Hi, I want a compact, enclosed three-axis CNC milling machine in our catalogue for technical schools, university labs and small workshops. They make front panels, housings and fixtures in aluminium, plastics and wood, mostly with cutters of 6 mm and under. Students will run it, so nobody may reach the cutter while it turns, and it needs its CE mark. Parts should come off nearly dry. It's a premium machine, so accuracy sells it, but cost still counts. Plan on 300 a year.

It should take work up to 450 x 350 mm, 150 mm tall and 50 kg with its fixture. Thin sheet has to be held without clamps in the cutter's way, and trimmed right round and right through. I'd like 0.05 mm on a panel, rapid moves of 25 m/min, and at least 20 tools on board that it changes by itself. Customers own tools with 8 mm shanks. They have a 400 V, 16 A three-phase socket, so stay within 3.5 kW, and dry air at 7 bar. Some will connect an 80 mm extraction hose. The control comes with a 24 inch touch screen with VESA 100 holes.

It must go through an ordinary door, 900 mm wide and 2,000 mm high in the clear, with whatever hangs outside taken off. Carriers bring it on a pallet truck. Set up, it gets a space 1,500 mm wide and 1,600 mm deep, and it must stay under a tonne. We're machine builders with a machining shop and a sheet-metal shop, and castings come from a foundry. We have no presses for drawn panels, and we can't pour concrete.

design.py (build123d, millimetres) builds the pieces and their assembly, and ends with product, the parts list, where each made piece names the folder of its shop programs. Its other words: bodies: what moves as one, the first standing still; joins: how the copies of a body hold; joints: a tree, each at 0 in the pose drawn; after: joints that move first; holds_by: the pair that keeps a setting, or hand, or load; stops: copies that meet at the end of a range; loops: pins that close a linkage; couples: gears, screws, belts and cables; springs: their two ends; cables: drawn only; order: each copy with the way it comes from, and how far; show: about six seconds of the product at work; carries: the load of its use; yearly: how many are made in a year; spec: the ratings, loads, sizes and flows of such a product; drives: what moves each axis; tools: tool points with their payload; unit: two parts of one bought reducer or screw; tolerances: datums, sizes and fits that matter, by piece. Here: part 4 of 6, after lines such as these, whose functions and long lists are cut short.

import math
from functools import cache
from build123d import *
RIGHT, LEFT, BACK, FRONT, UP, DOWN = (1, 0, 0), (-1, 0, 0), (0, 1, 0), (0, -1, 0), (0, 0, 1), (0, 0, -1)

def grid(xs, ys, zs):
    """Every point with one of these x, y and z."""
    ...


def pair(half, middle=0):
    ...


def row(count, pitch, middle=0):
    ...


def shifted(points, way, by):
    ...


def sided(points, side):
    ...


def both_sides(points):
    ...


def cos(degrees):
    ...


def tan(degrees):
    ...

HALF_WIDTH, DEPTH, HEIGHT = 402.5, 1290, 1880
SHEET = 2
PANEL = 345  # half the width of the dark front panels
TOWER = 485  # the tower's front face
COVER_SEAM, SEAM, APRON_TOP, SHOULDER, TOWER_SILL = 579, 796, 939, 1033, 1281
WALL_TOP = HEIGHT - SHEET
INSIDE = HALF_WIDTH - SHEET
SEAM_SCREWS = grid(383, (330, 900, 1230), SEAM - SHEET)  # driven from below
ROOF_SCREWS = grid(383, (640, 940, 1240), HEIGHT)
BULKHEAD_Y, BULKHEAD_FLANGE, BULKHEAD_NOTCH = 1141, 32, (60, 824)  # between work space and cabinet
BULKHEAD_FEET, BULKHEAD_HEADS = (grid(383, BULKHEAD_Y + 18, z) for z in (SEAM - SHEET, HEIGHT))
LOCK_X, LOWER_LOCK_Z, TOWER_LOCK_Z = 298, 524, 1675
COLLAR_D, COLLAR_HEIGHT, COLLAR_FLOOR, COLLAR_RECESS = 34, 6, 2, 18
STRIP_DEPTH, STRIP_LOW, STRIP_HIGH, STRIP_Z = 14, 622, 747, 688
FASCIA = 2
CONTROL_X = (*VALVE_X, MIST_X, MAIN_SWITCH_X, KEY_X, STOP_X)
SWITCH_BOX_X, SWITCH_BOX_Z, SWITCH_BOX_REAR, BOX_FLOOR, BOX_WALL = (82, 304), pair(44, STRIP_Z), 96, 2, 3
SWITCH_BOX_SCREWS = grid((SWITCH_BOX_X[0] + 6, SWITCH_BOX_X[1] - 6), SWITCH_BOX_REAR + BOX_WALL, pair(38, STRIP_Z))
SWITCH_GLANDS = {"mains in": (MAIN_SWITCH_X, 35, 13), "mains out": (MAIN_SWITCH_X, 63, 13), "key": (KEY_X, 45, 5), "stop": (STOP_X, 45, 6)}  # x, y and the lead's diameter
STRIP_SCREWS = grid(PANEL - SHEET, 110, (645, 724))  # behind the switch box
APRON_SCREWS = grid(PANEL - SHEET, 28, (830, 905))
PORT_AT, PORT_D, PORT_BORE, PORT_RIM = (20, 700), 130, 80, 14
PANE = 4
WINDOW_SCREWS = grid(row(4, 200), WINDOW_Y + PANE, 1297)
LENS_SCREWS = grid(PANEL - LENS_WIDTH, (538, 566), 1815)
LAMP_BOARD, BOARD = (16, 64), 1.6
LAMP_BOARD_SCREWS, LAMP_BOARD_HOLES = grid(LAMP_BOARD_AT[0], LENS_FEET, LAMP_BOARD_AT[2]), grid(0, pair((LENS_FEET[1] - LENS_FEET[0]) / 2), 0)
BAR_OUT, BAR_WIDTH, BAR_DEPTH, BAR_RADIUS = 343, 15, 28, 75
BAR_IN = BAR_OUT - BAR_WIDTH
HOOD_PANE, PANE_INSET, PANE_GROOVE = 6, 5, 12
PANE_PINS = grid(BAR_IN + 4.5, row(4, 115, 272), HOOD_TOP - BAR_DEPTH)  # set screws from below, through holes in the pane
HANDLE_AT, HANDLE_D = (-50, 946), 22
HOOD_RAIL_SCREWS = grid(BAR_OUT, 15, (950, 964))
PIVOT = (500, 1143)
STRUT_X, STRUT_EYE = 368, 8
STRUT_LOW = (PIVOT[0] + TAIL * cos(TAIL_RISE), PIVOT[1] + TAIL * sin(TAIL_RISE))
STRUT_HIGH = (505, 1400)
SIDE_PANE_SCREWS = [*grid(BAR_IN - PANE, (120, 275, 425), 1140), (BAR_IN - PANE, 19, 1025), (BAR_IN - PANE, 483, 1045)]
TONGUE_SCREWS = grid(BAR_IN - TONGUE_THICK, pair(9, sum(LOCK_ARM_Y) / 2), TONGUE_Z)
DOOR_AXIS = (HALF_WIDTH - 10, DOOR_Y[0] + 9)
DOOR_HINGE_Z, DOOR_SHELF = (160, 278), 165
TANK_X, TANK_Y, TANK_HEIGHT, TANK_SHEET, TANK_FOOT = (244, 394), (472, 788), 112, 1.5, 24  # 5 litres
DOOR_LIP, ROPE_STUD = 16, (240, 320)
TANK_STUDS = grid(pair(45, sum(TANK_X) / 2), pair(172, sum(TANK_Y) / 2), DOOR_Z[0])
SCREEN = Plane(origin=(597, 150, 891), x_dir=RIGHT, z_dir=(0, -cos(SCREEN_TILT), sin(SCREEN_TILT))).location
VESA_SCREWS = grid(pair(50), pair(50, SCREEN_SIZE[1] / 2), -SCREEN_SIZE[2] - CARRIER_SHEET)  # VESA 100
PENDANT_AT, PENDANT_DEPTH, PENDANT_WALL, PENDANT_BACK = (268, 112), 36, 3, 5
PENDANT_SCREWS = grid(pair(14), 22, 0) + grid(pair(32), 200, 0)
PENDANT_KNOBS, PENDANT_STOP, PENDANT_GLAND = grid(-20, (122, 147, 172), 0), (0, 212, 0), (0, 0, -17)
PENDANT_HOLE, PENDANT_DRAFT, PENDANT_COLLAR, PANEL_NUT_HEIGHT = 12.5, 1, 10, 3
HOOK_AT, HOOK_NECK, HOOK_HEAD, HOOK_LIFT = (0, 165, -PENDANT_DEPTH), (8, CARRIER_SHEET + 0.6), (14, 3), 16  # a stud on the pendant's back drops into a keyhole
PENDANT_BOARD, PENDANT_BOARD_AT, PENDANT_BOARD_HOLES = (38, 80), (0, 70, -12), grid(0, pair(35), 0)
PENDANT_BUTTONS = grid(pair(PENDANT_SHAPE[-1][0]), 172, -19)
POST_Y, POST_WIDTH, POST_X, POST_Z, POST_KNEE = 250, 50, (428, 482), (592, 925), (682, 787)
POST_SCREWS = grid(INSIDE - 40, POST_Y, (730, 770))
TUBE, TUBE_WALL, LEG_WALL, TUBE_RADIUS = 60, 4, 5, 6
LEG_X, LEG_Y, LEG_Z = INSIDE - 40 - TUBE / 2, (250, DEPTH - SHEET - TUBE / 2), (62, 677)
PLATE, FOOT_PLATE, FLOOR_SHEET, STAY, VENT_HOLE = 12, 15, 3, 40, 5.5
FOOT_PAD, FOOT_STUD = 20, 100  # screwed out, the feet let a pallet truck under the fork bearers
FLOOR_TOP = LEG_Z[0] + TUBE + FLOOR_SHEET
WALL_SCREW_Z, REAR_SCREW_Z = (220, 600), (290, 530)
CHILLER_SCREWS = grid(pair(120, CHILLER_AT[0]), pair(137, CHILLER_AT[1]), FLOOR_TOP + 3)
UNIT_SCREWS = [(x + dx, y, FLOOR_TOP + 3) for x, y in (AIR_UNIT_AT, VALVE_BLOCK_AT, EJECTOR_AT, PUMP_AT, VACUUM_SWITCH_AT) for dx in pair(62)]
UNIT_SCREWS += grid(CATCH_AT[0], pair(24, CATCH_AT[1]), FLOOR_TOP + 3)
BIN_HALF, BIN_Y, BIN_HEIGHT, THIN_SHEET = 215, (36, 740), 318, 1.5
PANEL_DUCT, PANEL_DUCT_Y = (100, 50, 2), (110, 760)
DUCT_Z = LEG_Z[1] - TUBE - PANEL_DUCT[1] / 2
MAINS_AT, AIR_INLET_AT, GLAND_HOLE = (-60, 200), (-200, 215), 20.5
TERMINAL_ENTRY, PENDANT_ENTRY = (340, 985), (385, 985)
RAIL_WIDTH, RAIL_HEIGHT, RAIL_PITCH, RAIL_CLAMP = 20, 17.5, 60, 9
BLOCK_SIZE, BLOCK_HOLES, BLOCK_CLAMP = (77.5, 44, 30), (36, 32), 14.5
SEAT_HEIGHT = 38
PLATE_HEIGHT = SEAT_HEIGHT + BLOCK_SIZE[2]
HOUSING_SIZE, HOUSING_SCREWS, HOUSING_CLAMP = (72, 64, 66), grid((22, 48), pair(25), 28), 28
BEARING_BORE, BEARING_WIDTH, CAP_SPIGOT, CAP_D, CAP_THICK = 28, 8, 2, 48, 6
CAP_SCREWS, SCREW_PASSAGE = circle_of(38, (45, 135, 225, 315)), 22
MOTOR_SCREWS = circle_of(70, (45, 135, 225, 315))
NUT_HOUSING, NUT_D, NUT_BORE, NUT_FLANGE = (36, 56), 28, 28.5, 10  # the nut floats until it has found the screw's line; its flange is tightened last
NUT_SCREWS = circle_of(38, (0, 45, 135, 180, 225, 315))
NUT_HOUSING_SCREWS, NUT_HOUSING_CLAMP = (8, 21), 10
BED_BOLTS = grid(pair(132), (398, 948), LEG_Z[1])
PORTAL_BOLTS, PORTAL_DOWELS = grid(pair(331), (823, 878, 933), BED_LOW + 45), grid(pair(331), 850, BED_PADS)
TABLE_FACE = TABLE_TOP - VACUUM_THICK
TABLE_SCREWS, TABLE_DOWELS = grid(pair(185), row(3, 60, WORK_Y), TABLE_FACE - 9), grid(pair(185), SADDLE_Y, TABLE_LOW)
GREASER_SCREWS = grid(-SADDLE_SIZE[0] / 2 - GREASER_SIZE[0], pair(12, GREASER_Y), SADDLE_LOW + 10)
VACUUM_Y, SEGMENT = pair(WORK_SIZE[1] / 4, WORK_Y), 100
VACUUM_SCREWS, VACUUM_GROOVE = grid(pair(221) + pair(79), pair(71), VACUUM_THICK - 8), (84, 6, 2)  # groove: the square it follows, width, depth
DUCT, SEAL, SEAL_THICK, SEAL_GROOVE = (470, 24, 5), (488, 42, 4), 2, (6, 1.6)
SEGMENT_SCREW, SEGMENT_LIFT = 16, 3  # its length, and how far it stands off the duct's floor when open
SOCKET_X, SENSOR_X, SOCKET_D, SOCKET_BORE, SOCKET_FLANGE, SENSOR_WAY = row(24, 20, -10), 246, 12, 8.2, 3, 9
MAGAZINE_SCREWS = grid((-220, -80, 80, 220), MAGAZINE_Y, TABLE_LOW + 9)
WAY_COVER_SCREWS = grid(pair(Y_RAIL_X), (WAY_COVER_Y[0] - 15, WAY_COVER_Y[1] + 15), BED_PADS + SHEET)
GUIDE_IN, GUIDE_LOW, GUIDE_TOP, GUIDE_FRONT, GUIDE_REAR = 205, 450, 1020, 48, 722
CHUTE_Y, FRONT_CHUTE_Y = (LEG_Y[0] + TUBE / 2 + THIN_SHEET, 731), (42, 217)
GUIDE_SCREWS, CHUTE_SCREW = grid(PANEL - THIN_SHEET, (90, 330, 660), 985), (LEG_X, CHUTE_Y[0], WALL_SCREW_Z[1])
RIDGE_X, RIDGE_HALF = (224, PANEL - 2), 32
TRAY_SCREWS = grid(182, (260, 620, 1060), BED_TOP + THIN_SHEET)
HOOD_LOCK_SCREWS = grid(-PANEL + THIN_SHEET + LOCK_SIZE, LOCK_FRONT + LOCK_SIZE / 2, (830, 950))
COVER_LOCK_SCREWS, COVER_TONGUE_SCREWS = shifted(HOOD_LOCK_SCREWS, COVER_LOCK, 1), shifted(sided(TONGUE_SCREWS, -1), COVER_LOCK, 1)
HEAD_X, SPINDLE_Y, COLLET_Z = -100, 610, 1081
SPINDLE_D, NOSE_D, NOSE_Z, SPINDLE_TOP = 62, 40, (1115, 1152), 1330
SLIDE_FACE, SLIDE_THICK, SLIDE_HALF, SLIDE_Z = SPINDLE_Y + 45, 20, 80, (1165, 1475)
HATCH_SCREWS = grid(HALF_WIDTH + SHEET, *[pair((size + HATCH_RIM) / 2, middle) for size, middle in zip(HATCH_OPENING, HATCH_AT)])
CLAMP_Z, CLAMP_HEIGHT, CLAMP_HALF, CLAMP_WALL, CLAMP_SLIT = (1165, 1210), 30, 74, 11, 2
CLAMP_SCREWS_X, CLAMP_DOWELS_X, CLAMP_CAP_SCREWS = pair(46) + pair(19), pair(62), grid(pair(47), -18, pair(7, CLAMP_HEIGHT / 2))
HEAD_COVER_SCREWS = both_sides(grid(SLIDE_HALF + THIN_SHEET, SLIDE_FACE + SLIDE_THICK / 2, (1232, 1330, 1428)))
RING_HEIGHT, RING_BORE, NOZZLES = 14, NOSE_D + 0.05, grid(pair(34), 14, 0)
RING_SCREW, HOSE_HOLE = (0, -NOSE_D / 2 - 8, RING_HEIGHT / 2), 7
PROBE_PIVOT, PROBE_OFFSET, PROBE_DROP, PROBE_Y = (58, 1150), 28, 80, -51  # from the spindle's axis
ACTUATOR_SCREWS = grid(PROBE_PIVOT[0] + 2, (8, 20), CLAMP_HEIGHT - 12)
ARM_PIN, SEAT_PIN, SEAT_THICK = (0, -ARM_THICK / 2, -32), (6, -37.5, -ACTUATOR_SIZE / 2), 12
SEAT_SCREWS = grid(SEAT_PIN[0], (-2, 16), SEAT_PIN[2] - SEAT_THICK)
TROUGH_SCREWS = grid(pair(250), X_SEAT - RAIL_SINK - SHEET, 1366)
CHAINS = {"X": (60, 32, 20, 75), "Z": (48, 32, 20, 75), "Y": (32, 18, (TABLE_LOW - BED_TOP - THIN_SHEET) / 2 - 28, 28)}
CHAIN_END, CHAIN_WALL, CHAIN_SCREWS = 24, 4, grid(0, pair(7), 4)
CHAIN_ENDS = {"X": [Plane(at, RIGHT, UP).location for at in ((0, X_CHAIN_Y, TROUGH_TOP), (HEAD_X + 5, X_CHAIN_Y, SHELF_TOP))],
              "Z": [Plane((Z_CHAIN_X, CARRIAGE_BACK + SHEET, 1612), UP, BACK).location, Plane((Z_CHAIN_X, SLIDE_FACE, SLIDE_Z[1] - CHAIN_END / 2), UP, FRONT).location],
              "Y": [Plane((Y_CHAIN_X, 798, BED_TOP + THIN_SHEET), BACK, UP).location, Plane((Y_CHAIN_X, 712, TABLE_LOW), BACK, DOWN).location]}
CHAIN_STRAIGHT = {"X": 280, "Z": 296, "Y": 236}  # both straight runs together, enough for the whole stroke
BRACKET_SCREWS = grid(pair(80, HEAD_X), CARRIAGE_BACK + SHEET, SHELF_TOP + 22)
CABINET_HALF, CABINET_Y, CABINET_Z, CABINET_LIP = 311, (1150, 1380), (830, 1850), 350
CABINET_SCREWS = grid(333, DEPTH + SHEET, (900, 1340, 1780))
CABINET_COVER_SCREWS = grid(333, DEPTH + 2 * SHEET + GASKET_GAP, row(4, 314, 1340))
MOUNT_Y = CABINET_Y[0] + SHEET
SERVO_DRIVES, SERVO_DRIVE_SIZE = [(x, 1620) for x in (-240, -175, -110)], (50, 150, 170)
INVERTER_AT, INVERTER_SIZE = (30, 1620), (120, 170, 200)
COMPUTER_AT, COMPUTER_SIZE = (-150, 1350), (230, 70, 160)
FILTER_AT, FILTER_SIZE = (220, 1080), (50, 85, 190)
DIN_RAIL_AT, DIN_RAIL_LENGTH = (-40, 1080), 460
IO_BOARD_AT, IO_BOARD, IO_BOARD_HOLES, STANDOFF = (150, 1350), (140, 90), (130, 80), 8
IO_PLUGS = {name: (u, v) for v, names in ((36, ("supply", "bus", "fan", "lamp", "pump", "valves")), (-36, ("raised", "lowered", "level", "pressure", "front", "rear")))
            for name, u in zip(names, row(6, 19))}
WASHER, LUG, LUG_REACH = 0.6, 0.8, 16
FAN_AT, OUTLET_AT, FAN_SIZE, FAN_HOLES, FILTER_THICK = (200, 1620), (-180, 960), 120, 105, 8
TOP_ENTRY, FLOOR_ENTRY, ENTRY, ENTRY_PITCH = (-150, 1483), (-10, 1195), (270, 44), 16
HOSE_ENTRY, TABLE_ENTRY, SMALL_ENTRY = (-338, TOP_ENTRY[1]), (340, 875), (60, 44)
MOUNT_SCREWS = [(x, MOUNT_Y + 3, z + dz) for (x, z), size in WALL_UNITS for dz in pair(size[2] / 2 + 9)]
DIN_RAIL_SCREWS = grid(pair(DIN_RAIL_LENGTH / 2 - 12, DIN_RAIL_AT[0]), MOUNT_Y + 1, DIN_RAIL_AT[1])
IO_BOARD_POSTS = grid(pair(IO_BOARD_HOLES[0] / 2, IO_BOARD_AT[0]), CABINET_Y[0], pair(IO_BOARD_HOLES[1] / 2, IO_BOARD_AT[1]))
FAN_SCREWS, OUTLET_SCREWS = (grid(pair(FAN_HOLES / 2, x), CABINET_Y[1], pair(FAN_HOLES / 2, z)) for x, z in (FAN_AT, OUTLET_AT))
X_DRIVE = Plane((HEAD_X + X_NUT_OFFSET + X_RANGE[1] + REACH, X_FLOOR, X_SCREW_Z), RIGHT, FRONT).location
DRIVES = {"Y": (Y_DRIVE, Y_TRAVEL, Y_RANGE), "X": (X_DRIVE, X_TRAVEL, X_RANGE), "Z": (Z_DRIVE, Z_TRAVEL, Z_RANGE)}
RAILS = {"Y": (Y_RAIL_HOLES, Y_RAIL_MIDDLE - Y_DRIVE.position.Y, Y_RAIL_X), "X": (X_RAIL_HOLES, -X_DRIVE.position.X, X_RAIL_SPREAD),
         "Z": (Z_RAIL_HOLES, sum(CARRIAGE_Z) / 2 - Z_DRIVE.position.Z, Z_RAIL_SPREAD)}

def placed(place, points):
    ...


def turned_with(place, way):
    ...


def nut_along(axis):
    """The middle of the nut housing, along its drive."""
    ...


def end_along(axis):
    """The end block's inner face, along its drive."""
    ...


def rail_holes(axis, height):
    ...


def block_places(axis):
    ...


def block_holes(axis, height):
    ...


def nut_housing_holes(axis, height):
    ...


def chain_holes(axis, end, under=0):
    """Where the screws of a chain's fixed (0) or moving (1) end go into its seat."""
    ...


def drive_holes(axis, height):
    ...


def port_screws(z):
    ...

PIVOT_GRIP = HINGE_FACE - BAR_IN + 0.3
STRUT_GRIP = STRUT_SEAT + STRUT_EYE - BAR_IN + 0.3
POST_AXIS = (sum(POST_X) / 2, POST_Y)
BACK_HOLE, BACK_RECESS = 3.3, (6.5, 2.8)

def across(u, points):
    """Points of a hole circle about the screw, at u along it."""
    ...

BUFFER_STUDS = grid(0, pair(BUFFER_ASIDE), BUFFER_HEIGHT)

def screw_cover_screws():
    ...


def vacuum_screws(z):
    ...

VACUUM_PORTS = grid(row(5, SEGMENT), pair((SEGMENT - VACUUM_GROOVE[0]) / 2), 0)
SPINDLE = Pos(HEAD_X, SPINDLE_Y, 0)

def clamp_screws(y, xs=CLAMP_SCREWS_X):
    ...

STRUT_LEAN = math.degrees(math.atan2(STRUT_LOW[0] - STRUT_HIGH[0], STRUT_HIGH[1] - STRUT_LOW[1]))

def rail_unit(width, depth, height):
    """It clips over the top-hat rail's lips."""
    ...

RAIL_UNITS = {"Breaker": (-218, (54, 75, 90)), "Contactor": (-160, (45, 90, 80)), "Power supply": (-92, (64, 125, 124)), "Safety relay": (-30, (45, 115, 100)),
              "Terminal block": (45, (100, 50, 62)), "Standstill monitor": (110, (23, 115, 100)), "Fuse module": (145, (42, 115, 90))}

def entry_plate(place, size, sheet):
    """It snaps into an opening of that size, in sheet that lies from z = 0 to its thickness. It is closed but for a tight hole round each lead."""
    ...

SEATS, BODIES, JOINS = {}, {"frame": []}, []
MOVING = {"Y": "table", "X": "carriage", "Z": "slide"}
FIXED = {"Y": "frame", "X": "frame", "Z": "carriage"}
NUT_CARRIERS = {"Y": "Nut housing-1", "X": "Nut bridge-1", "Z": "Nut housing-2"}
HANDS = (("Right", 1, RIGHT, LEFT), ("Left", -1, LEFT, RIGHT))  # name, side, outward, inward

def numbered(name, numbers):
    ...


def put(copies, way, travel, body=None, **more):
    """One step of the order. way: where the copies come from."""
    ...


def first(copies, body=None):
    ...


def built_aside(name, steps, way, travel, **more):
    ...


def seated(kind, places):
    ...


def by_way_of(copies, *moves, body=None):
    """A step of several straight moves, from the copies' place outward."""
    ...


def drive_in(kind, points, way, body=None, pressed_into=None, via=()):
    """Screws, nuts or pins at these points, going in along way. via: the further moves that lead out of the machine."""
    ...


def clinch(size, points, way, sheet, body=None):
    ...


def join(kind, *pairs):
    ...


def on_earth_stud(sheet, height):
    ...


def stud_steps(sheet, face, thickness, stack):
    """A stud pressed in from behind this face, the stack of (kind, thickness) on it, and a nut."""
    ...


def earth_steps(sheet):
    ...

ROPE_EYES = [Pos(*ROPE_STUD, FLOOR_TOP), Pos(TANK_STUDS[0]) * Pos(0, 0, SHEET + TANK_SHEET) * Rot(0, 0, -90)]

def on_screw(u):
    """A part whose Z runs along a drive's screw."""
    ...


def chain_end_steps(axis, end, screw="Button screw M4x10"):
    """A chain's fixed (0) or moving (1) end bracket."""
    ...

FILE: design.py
def stand_steps():
    legs = numbered("Leg", range(1, 5))  # front left, rear left, front right, rear right
    join("weld", *[(legs[a], f"Cross rail-{n}") for n, ends in ((1, (0, 2)), (2, (0, 2)), (3, (1, 3)), (4, (1, 3))) for a in ends],
         *[(legs[a], f"Long rail-{n}") for n, ends in ((1, (0, 1)), (2, (2, 3))) for a in ends], *[(f"Long rail-{n}", f"Cross rail-{m}") for n in (3, 4) for m in (2, 4)],
         *[(leg, f"Foot plate-{n}") for n, leg in enumerate(legs, 1)], *[(f"Bed pad-{n}", f"Long rail-{3 + (n > 2)}") for n in range(1, 5)],
         ("Terminal stay", legs[2]), *[("Floor plate", rail) for rail in ("Long rail-1", "Long rail-2", "Cross rail-1")],
         *[(f"Fork bearer-{n}", f"Long rail-{n}") for n in (1, 2)], ("Panel duct", "Cross rail-2"), ("Leg ridge-1", legs[0]), ("Leg ridge-2", legs[2]))
    floor = [first("Floor plate"), clinch(5, shifted(CHILLER_SCREWS + UNIT_SCREWS, DOWN, 3 + FLOOR_SHEET), UP, "Floor plate"), *earth_steps("Floor plate"),
             *stud_steps("Floor plate", ROPE_EYES[0], FLOOR_SHEET, [("Rope eye", LUG)])]
    return [first("Leg-1"), put("Cross rail-1", RIGHT, 20), put("Leg-3", RIGHT, 20), put(["Long rail-1", "Long rail-2"], BACK, 20), put(["Leg-2", "Leg-4"], BACK, 20),
            put("Cross rail-3", BACK, 80), *built_aside("floor", floor, UP, 600), put(["Cross rail-2", "Cross rail-4"], UP, 80), put(["Long rail-3", "Long rail-4"], UP, 80),
            put(numbered("Foot plate", range(1, 5)), DOWN, 20), put(numbered("Bed pad", range(1, 5)), UP, 20), put("Terminal stay", RIGHT, 20),
            put([*numbered("Fork bearer", (1, 2)), "Panel duct"], DOWN, 20), put(numbered("Leg ridge", (1, 2)), UP, 20),
            put(numbered("Foot nut", range(1, 5)), DOWN, 20), put(numbered("Levelling foot", range(1, 5)), DOWN, FOOT_PAD + FOOT_STUD),
            by_way_of("Chiller", (0, 0, 5), (500, 0, 0)), drive_in("Button screw M5x10", CHILLER_SCREWS, DOWN, via=[(-750, 0, 0)]),
            by_way_of(["Air service unit", "Valve block", "Vacuum ejector"], (0, 0, 5), (-300, 0, 0)), by_way_of("Door catch", (0, 0, 5), (250, 0, 0)),
            by_way_of(["Coolant pump", "Vacuum switch"], (0, 0, 5), (0, -900, 0)),
            drive_in("Button screw M5x10", UNIT_SCREWS, DOWN, via=[(0, 0, 360), (-750, 0, 0)])]


def axis_steps(axis):
    """Rails and blocks, then the screw drive, which is built on the bench and set into its register."""
    n, (frame, _, _), fixed, moving, spinning = "YXZ".index(axis) + 1, DRIVES[axis], FIXED[axis], MOVING[axis], f"{axis} screw"
    out, forward, backward, down = (turned_with(frame, way) for way in (UP, RIGHT, LEFT, DOWN))
    motor, near, far = ("Z motor stator-1" if axis == "Z" else f"Motor stator-{n}", "Z motor rotor-1" if axis == "Z" else f"Motor rotor-{n}"), 2 * n - 1, 2 * n
    join("clamp", (f"Coupling-{n}", f"{axis} ball screw"), (f"Coupling-{n}", motor[1]))
    join("press", (f"End bearing inner-{n}", f"{axis} ball screw"))  # the seat is ground to k5, and drawn at its nominal size
    BODIES.setdefault(fixed, []).extend([motor[0], f"End bearing outer-{n}", *numbered("Thrust bearing outer", (near, far))])
    BODIES.setdefault(spinning, []).extend([motor[1], f"{axis} ball screw-1", f"End bearing inner-{n}", *numbered("Thrust bearing inner", (near, far))])
    BODIES.setdefault(moving, []).append(f"Ball nut-{n}")
    screw = [first([f"{axis} ball screw", f"Ball nut-{n}"]), put(NUT_CARRIERS[axis], forward, DRIVES[axis][2][1] + 110, moving),
             drive_in("Button screw M5x20", placed(frame, across(nut_along(axis) - NUT_HOUSING[0] / 2 - NUT_FLANGE, NUT_SCREWS)), forward, moving),
             put([f"End bearing inner-{n}", f"End bearing outer-{n}"], backward, 20)]
    drive = [first(f"Drive housing-{n}", fixed),
             *[put([f"Thrust bearing inner-{k}", f"Thrust bearing outer-{k}"], backward, 30) for k in (far, near)],
             put(f"Bearing cap-{n}", backward, 10, fixed), drive_in("Cap screw M4x12", placed(frame, across(-CAP_THICK, CAP_SCREWS)), forward, fixed),
             put(numbered("Buffer", (4 * n - 3, 4 * n - 2)), backward, 12, fixed), *built_aside(f"{axis} screw and nut", screw, backward, 70),
             put(f"Lock nut-{n}", forward, 70, spinning), put(f"Coupling-{n}", forward, 60, spinning), put(list(motor), forward, 40),
             drive_in("Cap screw M5x16", placed(frame, across(HOUSING_SIZE[0] + 7, MOTOR_SCREWS)), backward, fixed),
             *built_aside(f"{axis} end support", [first(f"End block-{n}", fixed), put(numbered("Buffer", (4 * n - 1, 4 * n)), forward, 12, fixed)], backward, 40)]
    blocks, toward = range(4 * n - 3, 4 * n + 1), forward if axis == "Z" else backward
    leading, trailing = (blocks[:2], blocks[2:]) if axis == "Z" else (blocks[2:], blocks[:2])
    return [put(numbered(f"{axis} rail", (1, 2)), out, 30, fixed), drive_in("Cap screw M5x20", rail_holes(axis, SEAT_HEIGHT + RAIL_CLAMP), down, fixed),
            *[put(numbered("Guide block", some), toward, 480, moving) for some in (leading, trailing)],
            *built_aside(f"{axis} drive", drive, out, 90), drive_in("Cap screw M6x40", drive_holes(axis, HOUSING_CLAMP), down, fixed)]


def plate_steps(axis, plate):
    down, body = turned_with(DRIVES[axis][0], DOWN), MOVING[axis]
    return [*plate, drive_in("Cap screw M5x20", block_holes(axis, PLATE_HEIGHT + BLOCK_CLAMP), down, body),
            drive_in("Cap screw M5x20", nut_housing_holes(axis, PLATE_HEIGHT + NUT_HOUSING_CLAMP), down, body)]


def bed_steps():
    return [put(numbered("Bed shim", range(1, 5)), UP, 10), put("Bed", UP, 200), drive_in("Cap screw M12x30", BED_BOLTS, UP, via=[(0, 0, -60), (0, -1000, 0)]),
            put(["Right deck tray", "Left deck tray"], UP, 30), drive_in("Button screw M5x10", both_sides(TRAY_SCREWS), DOWN), *chain_end_steps("Y", 0, "Cap screw M4x12")]

def portal_steps():
    return [drive_in("Dowel 10x32", shifted(PORTAL_DOWELS, DOWN, 16), DOWN, pressed_into="Bed-1"), put("Portal", UP, 300),
            *[drive_in("Cap screw M12x120", [p for p in PORTAL_BOLTS if p[0] * side > 0], UP, via=[(0, 0, -50), (side * 150, 0, 0)]) for side in (1, -1)]]


def table_steps():
    sockets, tools = numbered("Tool socket", range(1, len(SOCKET_X) + 1)), numbered("End mill", range(2, len(SOCKET_X[::2]) + 2))
    join("snap", *[(socket, "Magazine") for socket in sockets])
    join("rests", *zip(tools, sockets[::2]))
    table = [first("Table", "table"), put("Magazine", UP, 20, "table"), drive_in("Cap screw M6x25", MAGAZINE_SCREWS, UP, "table"), put(sockets, UP, 25, "table"),
             put("Length sensor", UP, 20, "table"), put(numbered("Vacuum elbow", (1, 2)), DOWN, 20, "table"), *chain_end_steps("Y", 1)]
    return [*axis_steps("Y"), *plate_steps("Y", [put("Saddle", UP, 60, "table")]), drive_in("Dowel 6x16", shifted(TABLE_DOWELS, DOWN, 8), DOWN, "table", "Saddle-1"),
            put("Grease distributor", LEFT, 20, "table"), drive_in("Cap screw M5x30", GREASER_SCREWS, RIGHT, "table"),
            put("Way cover", UP, 120), drive_in("Button screw M5x10", WAY_COVER_SCREWS, DOWN), *built_aside("table and magazine", table, UP, 60),
            drive_in("Cap screw M6x25", TABLE_SCREWS, DOWN, "table"), put(numbered("Duct seal", (1, 2)), UP, 10, "table"), put(numbered("Vacuum plate", (1, 2)), UP, 20, "table"),
            drive_in("Cap screw M6x20", vacuum_screws(TABLE_FACE + VACUUM_SCREWS[0][2]), DOWN, "table"),
            drive_in("Segment screw", [(x, middle + y, TABLE_FACE - DUCT[2] + SEGMENT_LIFT) for middle in VACUUM_Y for x, y, _ in VACUUM_PORTS], DOWN, "table") | {"travel": 24},
            put(tools, UP, 40, "table")]


CLAMPS = [SPINDLE * Pos(0, 0, z) for z in CLAMP_Z]
ACTUATOR = SPINDLE * Pos(PROBE_PIVOT[0], 0, PROBE_PIVOT[1])
PROBE_ARM = ACTUATOR * Pos(0, PROBE_Y, 0)
SPRAY_RING = SPINDLE * Pos(0, 0, NOSE_Z[1] - RING_HEIGHT - 2)


def head_steps():
    join("clamp", *[(f"Spindle {part}-{n}", "Spindle housing") for part in ("cradle", "cap") for n in (1, 2)], ("End mill-1", "Spindle shaft"))
    BODIES.update({"spindle": ["Spindle shaft-1"], "probe arm": ["Actuator shaft-1"]})
    BODIES.setdefault("slide", []).extend(["Spindle housing-1", "Actuator case-1"])
    seat = [first("Probe seat", "slide"), drive_in("Hard dowel 6x24", placed(ACTUATOR, [SEAT_PIN]), UP, "slide", "Probe seat-1")]
    cradle = [first("Spindle cradle-1", "slide"), put(["Actuator case", "Actuator shaft"], DOWN, 20), drive_in("Cap screw M4x25", placed(CLAMPS[0], ACTUATOR_SCREWS), DOWN, "slide"),
              *built_aside("probe seat", seat, DOWN, 10), drive_in("Cap screw M4x20", placed(ACTUATOR, SEAT_SCREWS), UP, "slide"), put("Camera", DOWN, 20, "slide")]
    slide = [first("Slide", "slide"), drive_in("Dowel 6x16", clamp_screws(SLIDE_FACE + 8, CLAMP_DOWELS_X), BACK, "slide", "Slide-1"), *chain_end_steps("Z", 1), put("Grease point", BACK, 15, "slide"),
             *built_aside("lower cradle", cradle, FRONT, 20), put("Spindle cradle-2", FRONT, 20, "slide"), drive_in("Cap screw M6x25", clamp_screws(SLIDE_FACE + SLIDE_THICK - 7), FRONT, "slide")]
    trough = [first("Cable trough"), clinch(4, chain_holes("X", 0, SHEET), UP, "Cable trough"), *chain_end_steps("X", 0)]
    bracket = [first("Cable bracket", "carriage"), clinch(4, chain_holes("X", 1, SHEET), UP, "Cable bracket", "carriage"), clinch(4, chain_holes("Z", 0, SHEET), BACK, "Cable bracket", "carriage"),
               *chain_end_steps("X", 1), *chain_end_steps("Z", 0)]
    arm = [first("Probe arm", "probe arm"), drive_in("Hard dowel 6x24", placed(PROBE_ARM, [ARM_PIN]), FRONT, "probe arm", "Probe arm-1"), put("Touch probe", DOWN, 15, "probe arm")]
    return [*built_aside("cable trough", trough, FRONT, 220), drive_in("Button screw M5x10", TROUGH_SCREWS, BACK),
            *axis_steps("X"), put("Screw cover", FRONT, 40), drive_in("Button screw M4x10", placed(X_DRIVE, screw_cover_screws()), BACK), *plate_steps("X", [put("Carriage", FRONT, 60, "carriage")]),
            put("Grease point-2", LEFT, 15, "carriage"), *axis_steps("Z"), *built_aside("cable bracket", bracket, BACK, 100), drive_in("Button screw M5x10", BRACKET_SCREWS, FRONT, "carriage"),
            *plate_steps("Z", built_aside("slide and cradles", slide, FRONT, 60)), put(["Spindle housing", "Spindle shaft"], FRONT, 100),
            put(numbered("Spindle cap", (1, 2)), FRONT, 50, "slide"), drive_in("Cap screw M5x30", [p for place in CLAMPS for p in placed(place, CLAMP_CAP_SCREWS)], BACK, "slide"),
            *built_aside("spray ring", [first("Spray ring", "slide"), put(numbered("Nozzle", (1, 2)), DOWN, 20, "slide")], DOWN, 75),
            drive_in("Set screw M4x8", placed(SPRAY_RING, [RING_SCREW]), BACK, "slide"), put("End mill-1", DOWN, 40, "spindle"),
            *built_aside("probe", arm, FRONT, 25),
            drive_in("Set screw M4x8", placed(PROBE_ARM, [(0, 0, 10.5)]), DOWN, "probe arm"), put("Head cover", FRONT, 130, "slide"),
            *[drive_in("Button screw M5x10", [(HEAD_X + x, y, z) for x, y, z in HEAD_COVER_SCREWS if x * side > 0], inward, "slide") for _, side, _, inward in HANDS]]


def tank_door_steps():
    join("weld", ("Door grip", "Tank door"), *[(end, piece) for end in numbered("Grip end", (1, 2)) for piece in ("Door grip", "Tank door")], ("Tank body", "Tank lid"),
         *[(f"Hinge leaf-{n}", "Tank door") for n in (1, 2)], *[(f"Hinge pin-{n}", piece) for piece in ("Right lower wall", "Hinge post") for n in (1, 2)], ("Hinge post", "Right lower wall"))
    BODIES.setdefault("tank door", []).extend(numbered("Hinge leaf", (1, 2)))
    door = [first("Tank door", "tank door"), put("Door grip", LEFT, 60, "tank door"), put(numbered("Grip end", (1, 2)), LEFT, 60, "tank door"),
            drive_in("Clinch stud M5x12", TANK_STUDS, DOWN, "tank door", "Tank door-1") | {"from": list(DOWN)}, *tank_steps()]
    return [*built_aside("tank door", door, RIGHT, 170), *[put([f"Hinge pin-{n}", f"Hinge leaf-{n}"], LEFT, 60) for n in (1, 2)], put("Hinge post", LEFT, 60)]


WALL_GLAND = Plane((HALF_WIDTH, *PENDANT_ENTRY), z_dir=RIGHT).location


def wall_steps(hand, side, out, inward):
    (wall, trim, jamb), guide, n = (f"{hand} lower {part}" for part in ("wall", "trim", "jamb")), f"{hand} chip guide", 1 + (side < 0)
    join("weld", (wall, trim), (trim, jamb), (f"Front chip guide-{n}", jamb), (guide, f"Front chute end-{n}"), (guide, f"Rear chute end-{n}"))
    chute = [first(guide), put(f"Front chute end-{n}", FRONT, 10), put(f"Rear chute end-{n}", BACK, 10)]
    cheek = [first(jamb), clinch(5, [(side * (PANEL + SHEET), y, z) for _, y, z in STRIP_SCREWS + (COVER_LOCK_SCREWS if side < 0 else [])], inward, jamb), clinch(6, [(side * LOCK_X, 2 * SHEET, LOWER_LOCK_Z)], FRONT, jamb),
             put(f"Front chip guide-{n}", inward, 20)]
    lower = [first(wall), *earth_steps(wall), put(trim, inward, 70), *built_aside(jamb, cheek, inward, 70), *(tank_door_steps() if side > 0 else [])]
    steps = [*built_aside(f"{hand} chute", chute, out, 200), drive_in("Button screw M5x10", sided([CHUTE_SCREW], side), FRONT, via=[(0, 0, 500)]),
             *built_aside(f"{hand} lower side", lower, out, 220), drive_in("Button screw M5x10", grid(side * LEG_X, LEG_Y[0] - TUBE / 2 - SHEET, WALL_SCREW_Z), BACK),
             drive_in("Button screw M5x10", grid(side * LEG_X, DEPTH, WALL_SCREW_Z), FRONT)]
    wall, shoulder, tower, jamb = f"{hand} upper wall", f"{hand} shoulder trim", f"{hand} tower trim", f"{hand} upper jamb"
    join("weld", (wall, shoulder), (wall, tower), (shoulder, tower), (jamb, shoulder), (jamb, tower), (f"Hinge plate-{n}", jamb), (f"Strut stud-{n}", f"Hinge plate-{n}"))
    cheek = [first(jamb), put(f"Hinge plate-{n}", out, 10), put(f"Strut stud-{n}", out, 15),
             clinch(5, [(side * (PANEL + SHEET), y, z) for _, y, z in APRON_SCREWS + GUIDE_SCREWS], inward, jamb),
             clinch(6, [(side * LOCK_X, TOWER + 2 * SHEET, TOWER_LOCK_Z)], FRONT, jamb),
             clinch(4 if side > 0 else 5, [(side * (PANEL + SHEET), y, z) for _, y, z in (LENS_SCREWS if side > 0 else HOOD_LOCK_SCREWS)], inward, jamb)]
    upper = [first(wall), clinch(5, shifted(sided(ROOF_SCREWS, side), DOWN, 2 * SHEET), UP, wall), clinch(5, shifted(sided(SEAM_SCREWS, side), UP, 2 * SHEET), DOWN, wall),
             clinch(5, [(side * x, DEPTH - SHEET, z) for x, _, z in CABINET_SCREWS + CABINET_COVER_SCREWS], BACK, wall), *earth_steps(wall),
             *([clinch(5, shifted(HATCH_SCREWS, LEFT, 2 * SHEET), RIGHT, wall)] if side > 0 else []), put(shoulder, inward, 70), put(tower, inward, 70), *built_aside(jamb, cheek, inward, 90)]
    if side > 0:
        upper += [put("Pendant gland-2", RIGHT, 20), by_way_of(seated("Pendant gland nut", [WALL_GLAND * Pos(0, 0, -SHEET - PANEL_NUT_HEIGHT)]), (-41, 0, 0), (0, 0, -250))]
    return [*steps, *built_aside(f"{hand} upper side", upper, out, 200), drive_in("Button screw M5x10", sided(SEAM_SCREWS, side), UP)]


BULKHEAD_ENTRIES = {"Head entry plate": (TOP_ENTRY, ENTRY), "Hose entry plate": (HOSE_ENTRY, SMALL_ENTRY), "Table entry plate": (TABLE_ENTRY, SMALL_ENTRY)}


def bulkhead_steps():
    join("snap", *[(plate, "Bulkhead") for plate in BULKHEAD_ENTRIES])
    stack = 2 * SHEET + THIN_SHEET
    bulkhead = [first("Bulkhead"), clinch(5, shifted(both_sides(BULKHEAD_FEET), UP, stack), DOWN, "Bulkhead"), clinch(5, shifted(both_sides(BULKHEAD_HEADS), DOWN, stack), UP, "Bulkhead"),
                put(list(BULKHEAD_ENTRIES), FRONT, 10)]
    return built_aside("bulkhead", bulkhead, LEFT, 800)


def tank_steps():
    join("snap", ("Filler cap", "Tank lid"), ("Suction lance", "Tank lid"))
    tank = [first("Tank body", "tank door"), put("Tank lid", UP, 160, "tank door"), put(["Filler cap", "Suction lance"], UP, 140, "tank door")]
    return [*built_aside("coolant tank", tank, None, 0, path=[[0, 0, DOOR_LIP], [-180, 0, 0]]), by_way_of(seated("Rope eye", ROPE_EYES[1:]), (0, 0, 16), (-160, 0, 0), body="tank door"),
            drive_in("Nut M5", placed(ROPE_EYES[1], [(0, 0, LUG)]) + shifted(TANK_STUDS[1:], UP, SHEET + TANK_SHEET), DOWN, "tank door", via=[(-160, 0, 0)])]


CONTROLS = {x: Plane((x, STRIP_DEPTH - FASCIA, STRIP_Z), RIGHT, FRONT).location for x in CONTROL_X}
BEHIND_PANEL, IN_SWITCH_BOX = Pos(0, 0, -FASCIA - SHEET), Pos(0, 0, -FASCIA - SHEET - BOX_FLOOR)


def front_steps():
    join("glue", ("Fascia", "Control panel"), *[(f"Hood bumper-{n}", "Apron") for n in (1, 2)])
    panel = [first("Control panel"), *earth_steps("Control panel"), put("Fascia", FRONT, 20), put("Stop collar", FRONT, 20),
             put([*numbered("Vacuum lever", (1, 2)), "Mist knob", "Main switch knob", "Key switch", "Stop button"], FRONT, 40),
             put("Switch box", BACK, 30), put([*numbered("Valve body", (1, 2)), "Mist valve body", "Main switch body", *numbered("Contact block", (1, 2))], BACK, 90),
             put("Switch box lid", BACK, 10), drive_in("Cap screw M4x12", SWITCH_BOX_SCREWS, FRONT)]
    return [drive_in("Button screw M5x10", both_sides(BULKHEAD_FEET), UP), *[drive_in("Button screw M5x10", sided(GUIDE_SCREWS, side), out, via=[(0, -750, 0)]) for _, side, out, _ in HANDS],
            put("Hood lock", RIGHT, 30), drive_in("Cap screw M5x45", HOOD_LOCK_SCREWS, LEFT, via=[(0, -100, 0), (-35, 0, 0), (0, 0, 300)]),
            put("Apron", FRONT, 150), put(numbered("Hood bumper", (1, 2)), UP, 10),
            *[drive_in("Button screw M5x10", sided(APRON_SCREWS, side), out, via=[(0, 8, 0), (0, 0, -200), (0, -100, 0)]) for _, side, out, _ in HANDS],
            *built_aside("control strip", panel, FRONT, 130),
            *[drive_in("Button screw M5x10", sided(STRIP_SCREWS, side), out, via=[(-side * 200, 0, 0), (0, 0, -240), (0, -200, 0)]) for _, side, out, _ in HANDS]]


def across_hood(x, point, side):
    """A part whose Z points outward, on a pin through the hood's side."""
    return Plane((side * x, *point), FRONT, (side, 0, 0)).location


def hood_steps():
    join("glue", ("Hood pane", "Hood rail"))
    hood, steps, below = [first("Hood rail", "hood"), put("Hood pane", UP, 20, "hood")], [], [(0, 13, 0), (0, 0, -250)]
    for n, (hand, side, out, inward) in enumerate(HANDS, 1):
        bar = f"{hand} hood bar"
        join("press", (f"Pivot bush-{n}", bar))
        join("glue", ("Hood pane", bar))
        hood += [put(bar, out, 20, "hood"), drive_in("Cap screw M5x20", shifted(sided(HOOD_RAIL_SCREWS, side), inward, 6), inward, "hood"), *([put("Handle", inward, 20, "hood")] if side > 0 else []),
                 drive_in("Cap screw M6x20", [(side * (BAR_OUT - 7), *HANDLE_AT)], inward, "hood"), put(f"Pivot bush-{n}", out, 20, "hood"),
                 drive_in("Set screw M4x16", shifted(sided(PANE_PINS, side), UP, BAR_DEPTH - PANE_INSET - 16), UP, "hood"),
                 by_way_of(f"Side pane-{n}", Vector(inward) * 20, *below, body="hood"), drive_in("Button screw M4x10", sided(SIDE_PANE_SCREWS, side), out, "hood", via=below)]
        BODIES.update({f"{hand.lower()} strut": [f"Strut tube-{n}"], f"{hand.lower()} strut rod": [f"Strut rod-{n}"]})
        clips = seated("Pin clip", [across_hood(x, at, side) for x, at in ((BAR_IN + PIVOT_GRIP, PIVOT), (BAR_IN + STRUT_GRIP, STRUT_LOW), (BAR_IN + STRUT_GRIP, STRUT_HIGH))])
        BODIES["hood"].append(clips[1])
        upward = (0, 0, 800)
        steps += [by_way_of(f"Pivot pin-{n}", (-side * 40, 0, 0), (0, 0, -30), (0, 40, 0), upward), put(clips[0], BACK, 20), by_way_of(f"Strut spacer-{n}", (0, 80, 0), upward, body="hood"),
                  put(f"Strut pin-{n}", inward, 55, "hood"), by_way_of([f"Strut tube-{n}", f"Strut rod-{n}"], (side * 11.6, 0, 0), (0, 80, 0), (-side * 25, 0, 0), upward), put(clips[1:], BACK, 20)]
    hood += [put("Lock tongue", RIGHT, 10, "hood"), drive_in("Button screw M5x10", sided(TONGUE_SCREWS, -1), LEFT, "hood")]
    return [*built_aside("hood", hood, FRONT, 650), *steps]


POST = Pos(*POST_AXIS, POST_Z[1])
PENDANT = SCREEN * Pos(*PENDANT_AT, 0)
IN_PENDANT = Pos(PENDANT_BOARD_AT) * Rot(0, 180, 0)


def on_pendant_wall(point, turn):
    """A fitting that stands square on the shell's drafted wall. turn: about Z, from the right wall."""
    drawn_in = (PENDANT_DEPTH - PENDANT_BACK + point[2]) * tan(PENDANT_DRAFT)
    return PENDANT * Pos(point) * Rot(0, 0, turn) * Pos(-drawn_in, 0, 0) * Rot(0, 90 - PENDANT_DRAFT, 0)


PENDANT_SIDES = [*map(on_pendant_wall, PENDANT_BUTTONS, (180, 0)), on_pendant_wall(PENDANT_GLAND, -90)]


def terminal_steps():
    face, behind = (turned_with(SCREEN, way) for way in (UP, DOWN))
    join("weld", ("Swivel pin", "Terminal arm"), ("Terminal arm", "Terminal carrier"))
    join("glue", ("Keypad", "Pendant shell"))
    join("rests", ("Pendant back", "Terminal carrier"))
    join("snap", ("Wall grommet", "Right upper wall"))
    arm = [first("Terminal carrier"), put("Terminal arm", LEFT, 20), put("Swivel pin", DOWN, 20)]
    back = [first("Pendant back"), put("Pendant hook", behind, 10), drive_in("Button screw M4x10", placed(PENDANT, shifted([HOOK_AT], UP, PENDANT_BACK)), behind)]
    pendant = [first("Pendant shell")]
    for fitting, nut, place in zip(("Enabling button-1", "Enabling button-2", "Pendant gland"), ("Panel nut", "Panel nut", "Pendant gland nut"), PENDANT_SIDES):
        out = Vector(turned_with(place, UP))
        pendant += [put(fitting, tuple(out), 20), by_way_of(seated(nut, [place * Pos(0, 0, -PENDANT_WALL - PANEL_NUT_HEIGHT)]), out * -10, Vector(behind) * 30)]
    pendant += [put(["Keypad", "Pendant stop collar"], face, 10), put([*numbered("Override knob", (1, 2, 3)), "Pendant stop button"], face, 40),
                drive_in("Panel nut", placed(PENDANT, shifted([*PENDANT_KNOBS, PENDANT_STOP], DOWN, PENDANT_WALL)), face) | {"travel": 35},
                put("Pendant board", behind, 30), drive_in("Tapping screw", placed(PENDANT * IN_PENDANT, shifted(PENDANT_BOARD_HOLES, UP, BOARD)), face),
                *built_aside("pendant back", back, behind, 10),
                drive_in("Tapping screw", placed(PENDANT, shifted(PENDANT_SCREWS, DOWN, PENDANT_DEPTH - BACK_RECESS[1])), face)]
    return [put("Terminal post", RIGHT, 30), drive_in("Cap screw M8x60", POST_SCREWS, RIGHT, via=[(-20, 0, 0), (0, -300, 0)]), put("Wall grommet", RIGHT, 15)], \
           [*built_aside("terminal arm", arm, UP, 80), put("Clamp lever", RIGHT, 30), put(["Screen case", "Screen panel"], face, 40),
            drive_in("Cap screw M4x12", placed(SCREEN, VESA_SCREWS), face), *built_aside("pendant", pendant, None, 0, path=[list(Vector(turned_with(SCREEN, BACK)) * HOOK_LIFT), list(Vector(face) * 60)])]


IO_BOARD_PLACE = Plane((IO_BOARD_AT[0], CABINET_Y[0] + STANDOFF, IO_BOARD_AT[1]), LEFT, BACK).location


def cabinet_steps():
    join("snap", *[(unit, "Top-hat rail") for unit in RAIL_UNITS], ("Top entry plate", "Cabinet"), ("Floor entry plate", "Cabinet floor"))
    join("weld", ("Cabinet top", "Cabinet"), ("Cabinet floor", "Cabinet"), *[(end, "Cabinet cover") for end in numbered("Cover end", (1, 2))])
    join("glue", ("Cabinet gasket", "Cabinet"))
    cabinet = [first("Cabinet"), put("Cabinet top", UP, 30), put("Cabinet floor", DOWN, 30), clinch(5, [(x, CABINET_Y[0], z) for x, _, z in MOUNT_SCREWS + DIN_RAIL_SCREWS], BACK, "Cabinet"),
               drive_in("Standoff M3x8", IO_BOARD_POSTS, FRONT, pressed_into="Cabinet-1") | {"from": list(FRONT)}, put("Top entry plate", BACK, 10), put("Floor entry plate", UP, 10),
               put("Cabinet gasket", BACK, 10), *earth_steps("Cabinet"),
               put([*numbered("Servo amplifier", (1, 2, 3)), "Spindle inverter", "Braking resistor", "Control computer", "Mains filter", "Top-hat rail", "IO board"], BACK, 150),
               drive_in("Button screw M5x10", MOUNT_SCREWS + DIN_RAIL_SCREWS, FRONT), drive_in("Cap screw M3x8", shifted(IO_BOARD_POSTS, BACK, STANDOFF + BOARD), FRONT), put(list(RAIL_UNITS), BACK, 150)]
    cover = [first("Cabinet cover"), put("Cover end-1", DOWN, 30), put("Cover end-2", UP, 30), *earth_steps("Cabinet cover"), clinch(4, shifted(OUTLET_SCREWS, FRONT, SHEET), BACK, "Cabinet cover"),
             put("Cabinet fan", FRONT, 100), put(numbered("Air filter", (1, 2)), BACK, 10),
             *[drive_in(kind, shifted(points, BACK, FILTER_THICK / 2), FRONT) for kind, points in (("Cap screw M4x20", FAN_SCREWS), ("Cap screw M4x12", OUTLET_SCREWS))]]
    rear = [first("Rear cover"), *earth_steps("Rear cover"), put(["Mains gland", "Air inlet"], BACK, 20), put(numbered("Gland nut", (1, 2)), FRONT, 20)]
    return [*built_aside("cabinet", cabinet, BACK, 200), drive_in("Button screw M5x10", both_sides(CABINET_SCREWS), FRONT),
            *built_aside("cabinet cover", cover, BACK, 60), drive_in("Button screw M5x20", both_sides(CABINET_COVER_SCREWS), FRONT),
            *built_aside("rear cover", rear, BACK, 40), drive_in("Button screw M5x10", grid(pair(LEG_X), DEPTH + SHEET, REAR_SCREW_Z), FRONT)]


LOCKS = grid(pair(LOCK_X), TOWER, TOWER_LOCK_Z) + grid(pair(LOCK_X), 0, LOWER_LOCK_Z)


def closing_steps():
    join("weld", ("Bin body", "Bin side-1"), ("Bin body", "Bin side-2"))
    join("rests", ("Bin body", "Floor plate"))
    join("weld", ("Tongue block", "Lower cover"))
    cover = [first("Lower cover"), put("Tongue block", BACK, 10), put("Lock tongue-2", RIGHT, 10), drive_in("Button screw M5x10", COVER_TONGUE_SCREWS, LEFT)]
    roof = [first("Roof"), clinch(5, port_screws(WALL_TOP), UP, "Roof"), put("Port cap", UP, 10), drive_in("Cap screw M5x20", port_screws(HEIGHT + PORT_RIM), DOWN)]
    light = [first("Status lens"), put("Lamp board", DOWN, 10), drive_in("Cap screw M3x8", LAMP_BOARD_SCREWS, UP)]
    tower = [first("Tower cover"), clinch(4, shifted(WINDOW_SCREWS, FRONT, PANE + SHEET), BACK, "Tower cover"), put("Window", BACK, 10), drive_in("Button screw M4x10", WINDOW_SCREWS, FRONT)]
    return [*built_aside("roof", roof, UP, 60), drive_in("Button screw M5x10", both_sides(ROOF_SCREWS + BULKHEAD_HEADS), DOWN),
            put("Motor hatch", RIGHT, 15), drive_in("Button screw M5x10", HATCH_SCREWS, LEFT),
            *built_aside("status light", light, None, 0, path=[[0, -1, 0], [-20, 0, 0], [0, -160, 0]]), drive_in("Cap screw M4x20", LENS_SCREWS, RIGHT),
            *built_aside("tower cover", tower, FRONT, 120),
            by_way_of("Hood lock-2", (5, 0, 0), (0, -300, 0)), drive_in("Cap screw M5x45", COVER_LOCK_SCREWS, LEFT, via=[(0, -400, 0)]),
            *built_aside("chip bin", [first("Bin body"), put("Bin side-1", FRONT, 10), put("Bin side-2", BACK, 10)], FRONT, BIN_Y[1] + 10), *built_aside("lower cover", cover, FRONT, 120),
            put(numbered("Lock collar", range(1, 5)), FRONT, 10), drive_in("Button screw M6x12", shifted(LOCKS, FRONT, COLLAR_FLOOR), BACK)]


post_steps, screen_steps = terminal_steps()
ORDER = [*stand_steps(), *bed_steps(), *table_steps(), *portal_steps(), *head_steps(), *wall_steps(*HANDS[0]), *bulkhead_steps(), *wall_steps(*HANDS[1]), *post_steps,
         *front_steps(), *hood_steps(), *screen_steps, *cabinet_steps(), *closing_steps()]


def copies(shape, places):
    return [place * shape for place in places]


def at(points):
    return [Pos(p) for p in points]


def on_drives(place):
    """The same place on the Y, the X and the Z drive; it may depend on the axis."""
    return [frame * (place(axis) if callable(place) else place) for axis, (frame, _, _) in DRIVES.items()]


def rails_of(axis):
    return [DRIVES[axis][0] * Pos(RAILS[axis][1], v, SEAT_HEIGHT) for v in pair(RAILS[axis][2])]


def on_both(x, point):
    return [across_hood(x, point, side) for side in (1, -1)]


LEGS = [(x, y) for x in pair(LEG_X) for y in LEG_Y]
THRUST_BEARINGS = [frame * on_screw(CAP_SPIGOT + k * BEARING_WIDTH) for frame, _, _ in DRIVES.values() for k in (0, 1)]
MOTORS = on_drives(on_screw(HOUSING_SIZE[0]))
END_BEARINGS = on_drives(lambda axis: on_screw(end_along(axis) - 12))
STRUTS = [Pos(x, *STRUT_HIGH) * Rot(STRUT_LEAN, 0, 0) for x in (STRUT_X, -STRUT_X)]
HINGES = at(grid(*DOOR_AXIS, DOOR_HINGE_Z))
REAR_FITTINGS = [Plane((x, DEPTH + SHEET, z), z_dir=BACK).location for x, z in (MAINS_AT, AIR_INLET_AT)]
on_wall = lambda spot: Pos(spot[0], MOUNT_Y, spot[1])
on_floor = lambda spot: Pos(*spot, FLOOR_TOP)
on_rail = lambda name: on_wall((RAIL_UNITS[name][0], DIN_RAIL_AT[1])) * rail_unit(*RAIL_UNITS[name][1])
on_sides = lambda y: [Pos(0, y, 0) * Rot(0, 0, turn) for turn in (0, 180)]
NUTS = dict(zip(DRIVES, on_drives(lambda axis: Pos(nut_along(axis), 0, 0))))
BALL_NUTS = on_drives(lambda axis: on_screw(nut_along(axis) - NUT_HOUSING[0] / 2))
GUIDE_BLOCKS = [frame * Pos(p) * Rot(0, 0, 180 * (k < 2)) for axis, (frame, _, _) in DRIVES.items() for k, p in enumerate(block_places(axis))]  # their nipples point outward
BUFFERS = [frame * Pos(u, 0, 0) * Pos(p) * Rot(0, turn, 0) for axis, (frame, _, _) in DRIVES.items() for u, turn in ((0, -90), (end_along(axis), 90)) for p in BUFFER_STUDS]
RIDGE_Z = LEG_Z[1] + TUBE / 2 - RIDGE_HALF + SHEET / cos(45)
FRONT_CHUTES = [Plane((side * GUIDE_IN, sum(FRONT_CHUTE_Y) / 2, GUIDE_LOW), (side, 0, 1), (-side, 0, 1)).location for side in (1, -1)]


def in_opening(plane, size, sheet):
    return plane.location * entry_plate(plane.location, size, sheet)


def in_bulkhead(name):
    (x, z), size = BULKHEAD_ENTRIES[name]
    return in_opening(Plane((x, BULKHEAD_Y + THIN_SHEET, z), RIGHT, FRONT), size, THIN_SHEET)


# ---------------------------------------------------------------- Leads and hoses

# Supply rails
#   400 V 3N, 16 A: mains gland, main switch in its sealed box, breaker, filter, terminal block. From there the contactor feeds the spindle inverter (400 V, 4 A) and
#     one servo amplifier on each phase (230 V, 2.8 A, 8.4 A peak); the chiller (230 V, 2 A) and the power supply stay live.
#   24 V, 10 A, from the power supply, all through the fuse module: computer and screen 3.2 A (fused 4 A), drives' logic and Z brake 1.2 A (2 A), IO board 0.7 A (2 A),
#     safety relay with contactor and both guard locks 0.95 A (2 A), standstill monitor with collet valve 0.2 A (1 A), pendant 0.03 A (0.5 A).
#   5 V, 0.03 A, from a regulator on each board: its controller and its bus driver. The camera takes 5 V from the computer's USB port.
#   Protective earth: from the terminal block to a stud each on cabinet, its cover, stand, control panel, rear cover and the four walls; the motors' leads have an earth core.
# Drivers and inputs
#   X, Y and Z motors: one amplifier each, by a 4 x 1.5 mm2 lead (18 A) and an encoder lead. Z's lead has two more cores, for the amplifier's brake output.
#     The encoders are absolute, so the control's limits hold from switching on. Without mains, the amplifiers short their motors to brake them.
#   Spindle: inverter, by a shielded 4 x 2.5 mm2 lead, and a second lead for its speed encoder and thermistor. The encoder's signal runs on to the standstill monitor.
#   Safety relay, two channels each: stop button on the panel, stop button and enabling buttons on the pendant, key switch, contacts of the hood's lock and of the lower cover's, standstill monitor.
#     A stop first brakes the axes, and the spindle into its resistor; after 3 s the relay drops safe torque off and the contactor. Its lead to each drive brings the 24 V too.
#     The bolts of hood and lower cover are spring-locked. Only the relay powers them open, and only while the monitor reports standstill; the same holds for the collet's valve.
#     An open hood or lower cover takes away torque, but not mains. With the key at set-up and an enabling button held half-way, the axes run at 2 m/min and the spindle stays off.
#   Computer's latch inputs: touch probe and length sensor.
#   IO board outputs: five air valves (collet, probe out, probe in, mist, vacuum), coolant pump, fan, status light.
#   IO board inputs: probe arm raised, probe arm lowered, tank level, air pressure, and the vacuum of the front and of the rear plate, taken after their hand valves.
#   Pendant: one 12-core lead to the safety relay's terminals, with four cores each for stop button, enabling buttons and board (24 V and bus; keypad and override knobs).
# Sealing air: the service unit's second regulator feeds the spindle's labyrinth at 1.5 bar, past no valve, so it also blows while the spindle stands and cools.
# Mist: the pump meters the liquid into the inner tube of each coaxial hose, the panel's needle valve sets the air in the outer one, and they meet in the nozzle.
# Grease: the blocks of X and Z have their nipples in reach; the blocks and the nut of Y, under the way cover, are piped to the distributor.
#   The nut of X, under the screw's cover, is piped to a nipple on the carriage's side, and the nut of Z, behind the slide, to one at the slide's edge.

POWER, SIGNAL, EARTH, AIR, WATER = "#e87818 rubber", "#606468 rubber", "#9cc820 rubber", "#2878d8 plastic", "#d8e0e4 plastic"
CORES = ("red rubber", "black rubber", "white rubber", "brown rubber")


def cable(d, finish, *route):
    """Straight runs between the route's points, bent at a little over three diameters, or at a point's fourth number. A body's name starts a run on that body, after a free loop."""
    runs, through = [("frame", [])], []
    for item in route:
        runs.append((item, [])) if isinstance(item, str) else runs[-1][1].append((*item, 3.3 * d)[:4])
    for body, corners in filter(lambda run: run[1], runs):
        points = [Vector(corner[:3]) for corner in corners]
        ways = [(b - a).normalized() for a, b in zip(points, points[1:])]
        stations = [(points[0], ways[0])]
        for corner, (*_, radius), before, after in zip(points[1:], corners[1:], ways, ways[1:]):
            tangent = radius * tan(before.get_angle(after) / 2)
            stations += [(corner - before * tangent, before), (corner + after * tangent, after)] if tangent > 0.01 else []
        stations += [(points[-1], ways[-1])] if (points[-1] - stations[-1][0]).length > 0.01 else []
        through += [[body, [round(v, 1) for v in point], [round(v, 3) for v in way]] for point, way in stations]
    return {"d": d, "finish": finish, "through": through}


def through_chain(axis, aside, inward):
    """A lane of an energy chain from one end bracket to the other: so far aside of its middle line, and so far toward the centre of its bend."""
    _, _, middle, radius = CHAINS[axis]
    (start, end), (way, side) = ((place * Pos(0, 0, middle)).position for place in CHAIN_ENDS[axis]), (Vector(turned_with(CHAIN_ENDS[axis][0], w)) for w in (RIGHT, BACK))
    ahead, bend = (end - start).dot(way), radius - inward
    over = (end - start - way * ahead).normalized()
    start, end = start + side * aside + over * inward, end + side * aside - over * inward
    corner = start + way * ((CHAIN_STRAIGHT[axis] + CHAIN_END + ahead) / 2 + bend)
    return [start + way * CHAIN_END / 2, (*corner, bend), corner + over * bend, MOVING[axis], end + way * (CHAIN_END / 2 + 4), end + way * CHAIN_END / 2]


# Terminals in the cabinet all face its cover; the leads between them cross at WIRING_Y.
WIRING_Y, PENDANT_WIRING = 1360, -28
FRONT_ROW, REAR_ROW = pair(9, FLOOR_ENTRY[1])
FLOOR_SLOTS, TOP_SLOTS, TABLE_SLOTS = row(16, ENTRY_PITCH, FLOOR_ENTRY[0]), row(16, ENTRY_PITCH, TOP_ENTRY[0]), row(3, ENTRY_PITCH, TABLE_ENTRY[0])
HOSE_SLOTS = [(x, y, z) for y, z in zip((1182, 1194), pair(8, HOSE_ENTRY[1])) for x in row(4, 12, HOSE_ENTRY[0])]  # where each rises, and the height at which it turns forward
DUCT_LOW, DUCT_HIGH = DUCT_Z - 12, DUCT_Z + 10
LEADS, HOSES, HEAD_LANES, MOTOR_LANE = 5.5, -5.5, -5, 21  # the two layers in the X and Z chains; in the X chain, the middle of the head's lanes, and the Z motor's lane


def unit_terminal(at, size, across=0, up=25):
    return (at[0] + across, MOUNT_Y + size[1], at[1] - size[2] / 2 + up)


def rail_terminal(name, across=0, up=0):
    x, (_, depth, _) = RAIL_UNITS[name]
    return (x + across, MOUNT_Y + depth, DIN_RAIL_AT[1] + up)

amplifier = lambda axis, across, up: unit_terminal(SERVO_DRIVES["XZY".index(axis)], SERVO_DRIVE_SIZE, across, up)
inverter = lambda across, up=25: unit_terminal(INVERTER_AT, INVERTER_SIZE, across, up)
computer = lambda across: unit_terminal(COMPUTER_AT, COMPUTER_SIZE, across)
mains_filter = lambda up: unit_terminal(FILTER_AT, FILTER_SIZE, 0, up)
relay = lambda across, up: rail_terminal("Safety relay", across, up)
fuses = lambda across, up: rail_terminal("Fuse module", across, up)
io_plug = lambda name: placed(IO_BOARD_PLACE, [(*IO_PLUGS[name], BOARD + 7)])[0]
behind = lambda point, y=WIRING_Y: (point[0], y, point[2])
leaving = lambda point, way, by: [point, *shifted([point], way, by)]
rising = lambda point, z: [point, (*point[:2], z)]


def jumper(d, finish, start, end, y=WIRING_Y):
    return cable(d, finish, start, behind(start, y), behind(end, y), end)


def from_floor_entry(terminal, slot, low, y=FRONT_ROW):
    """From a terminal down through the cabinet's floor."""
    x, turn = FLOOR_SLOTS[slot], CABINET_Z[0] + 75
    return [terminal, behind(terminal), (x, WIRING_Y, turn), (x, y, turn), (x, y, low)]


def from_top_entry(terminal, slot, y):
    """From a terminal out through the cabinet's front and the bulkhead, to y."""
    x = TOP_SLOTS[slot]
    return [terminal, behind(terminal), (x, WIRING_Y, TOP_ENTRY[1]), (x, y, TOP_ENTRY[1])]


def through_duct(x, z, front):
    """Forward over the bin, to y = front."""
    return [(x, PANEL_DUCT_Y[1] + 60, z), (x, front, z)]


def to_switch(name, lane, z, size, y=None):
    """Through the duct, and up through a gland of the switch box. y: where it crosses behind the other glands."""
    x, front, _ = SWITCH_GLANDS[name]
    return [*through_duct(lane, z, y or front), *([(x, y, z)] if y else []), (x, front, z), (x, front, STRIP_Z - size / 2)]


def to_valve(x, lane, y, z):
    """Through the duct, and up to the back of a panel valve."""
    return [*through_duct(lane, z, y), *([(x, y, z)] if x != lane else []), (x, y, STRIP_Z), (x, STRIP_DEPTH + SHEET + 44, STRIP_Z)]


def over_portal(start, aside, layer):
    """From a point behind the portal down into the trough, and through the X chain."""
    (x, _, z), lane = start[-1], through_chain("X", aside, layer)
    return [*start[:-1], (x, lane[0].Y + 60, z), (x, lane[0].Y, lane[0].Z), *lane]


def to_head(start, aside, layer, x, y, z):
    """Through both chains, and inside the head cover across to (x, y) and down to z."""
    first_chain, lane = over_portal(start, HEAD_LANES + aside, layer), through_chain("Z", -aside, layer)
    shelf, (column, rear, _), front = first_chain[-1], lane[0], lane[-1].Y
    return [*first_chain, (column, shelf.Y, shelf.Z), (column, rear, shelf.Z), *lane, (column, front, SLIDE_Z[1] - 42), (x, y, SLIDE_Z[1] - 102), (x, y, z)]


def head_lead(terminal, slot, aside, *end):
    return to_head(from_top_entry(terminal, slot, BULKHEAD_Y), aside, LEADS, *end)


def head_hose(d, finish, start, slot, aside, *end, layer=HOSES):
    """Up beside the cabinet, through the bulkhead, and on to the head."""
    x, y, z = HOSE_SLOTS[slot]
    return cable(d, finish, *to_head([*start, (x, y, start[-1][2]), (x, y, z), (x, BULKHEAD_Y, z)], aside, layer, *end))


def to_table(slot, low, aside):
    """Up beside the cabinet, through the bulkhead, forward on the deck tray, and round into the Y chain."""
    x, z, lane, run = TABLE_SLOTS[slot], TABLE_ENTRY[1], through_chain("Y", -aside, 0), 280 - aside
    return [(x, FRONT_ROW, low), (x, FRONT_ROW, z), (x, 1110, z), (run, 1010, lane[0].Z), (run, 750, lane[0].Z), (lane[0].X, 750, lane[0].Z), *lane]


def to_lug(sheet):
    """Down onto the sheet, and along it into the lug's barrel."""
    return placed(on_earth_stud(sheet, WASHER + 2.8), [(LUG_REACH + 18, 0, 55), (LUG_REACH + 18, 0, 0), (LUG_REACH, 0, 0)])


def to_wall(sheet, across, slot, low):
    """Down through the cabinet's floor, and out beside the cabinet to a wall's stud."""
    (out, _, z), *lug = to_lug(sheet)
    beside = math.copysign(CABINET_HALF + 14, out)
    climb = [(beside, REAR_ROW, low), (beside, REAR_ROW, z)] if z > low else []
    return cable(4, EARTH, *from_floor_entry(rail_terminal("Terminal block", across, 2), slot, low, REAR_ROW), *climb, (out, REAR_ROW, z), *lug)


def along_wall(terminal, slot, side, low, y):
    """Forward under the seam, and up between jamb and wall."""
    x, gap = side * (INSIDE - 18), side * (PANEL + 12)
    return [*from_floor_entry(terminal, slot, low, REAR_ROW), (x, REAR_ROW, low), (x, y + 100, low), (gap, y, low), (gap, y, SEAM + 20)]


def in_pendant(cores, *route, way=RIGHT):
    """Single cores side by side."""
    return [cable(1.1, finish, *placed(PENDANT, shifted(route, way, aside))) for aside, finish in zip(row(cores, 1.2), CORES)]
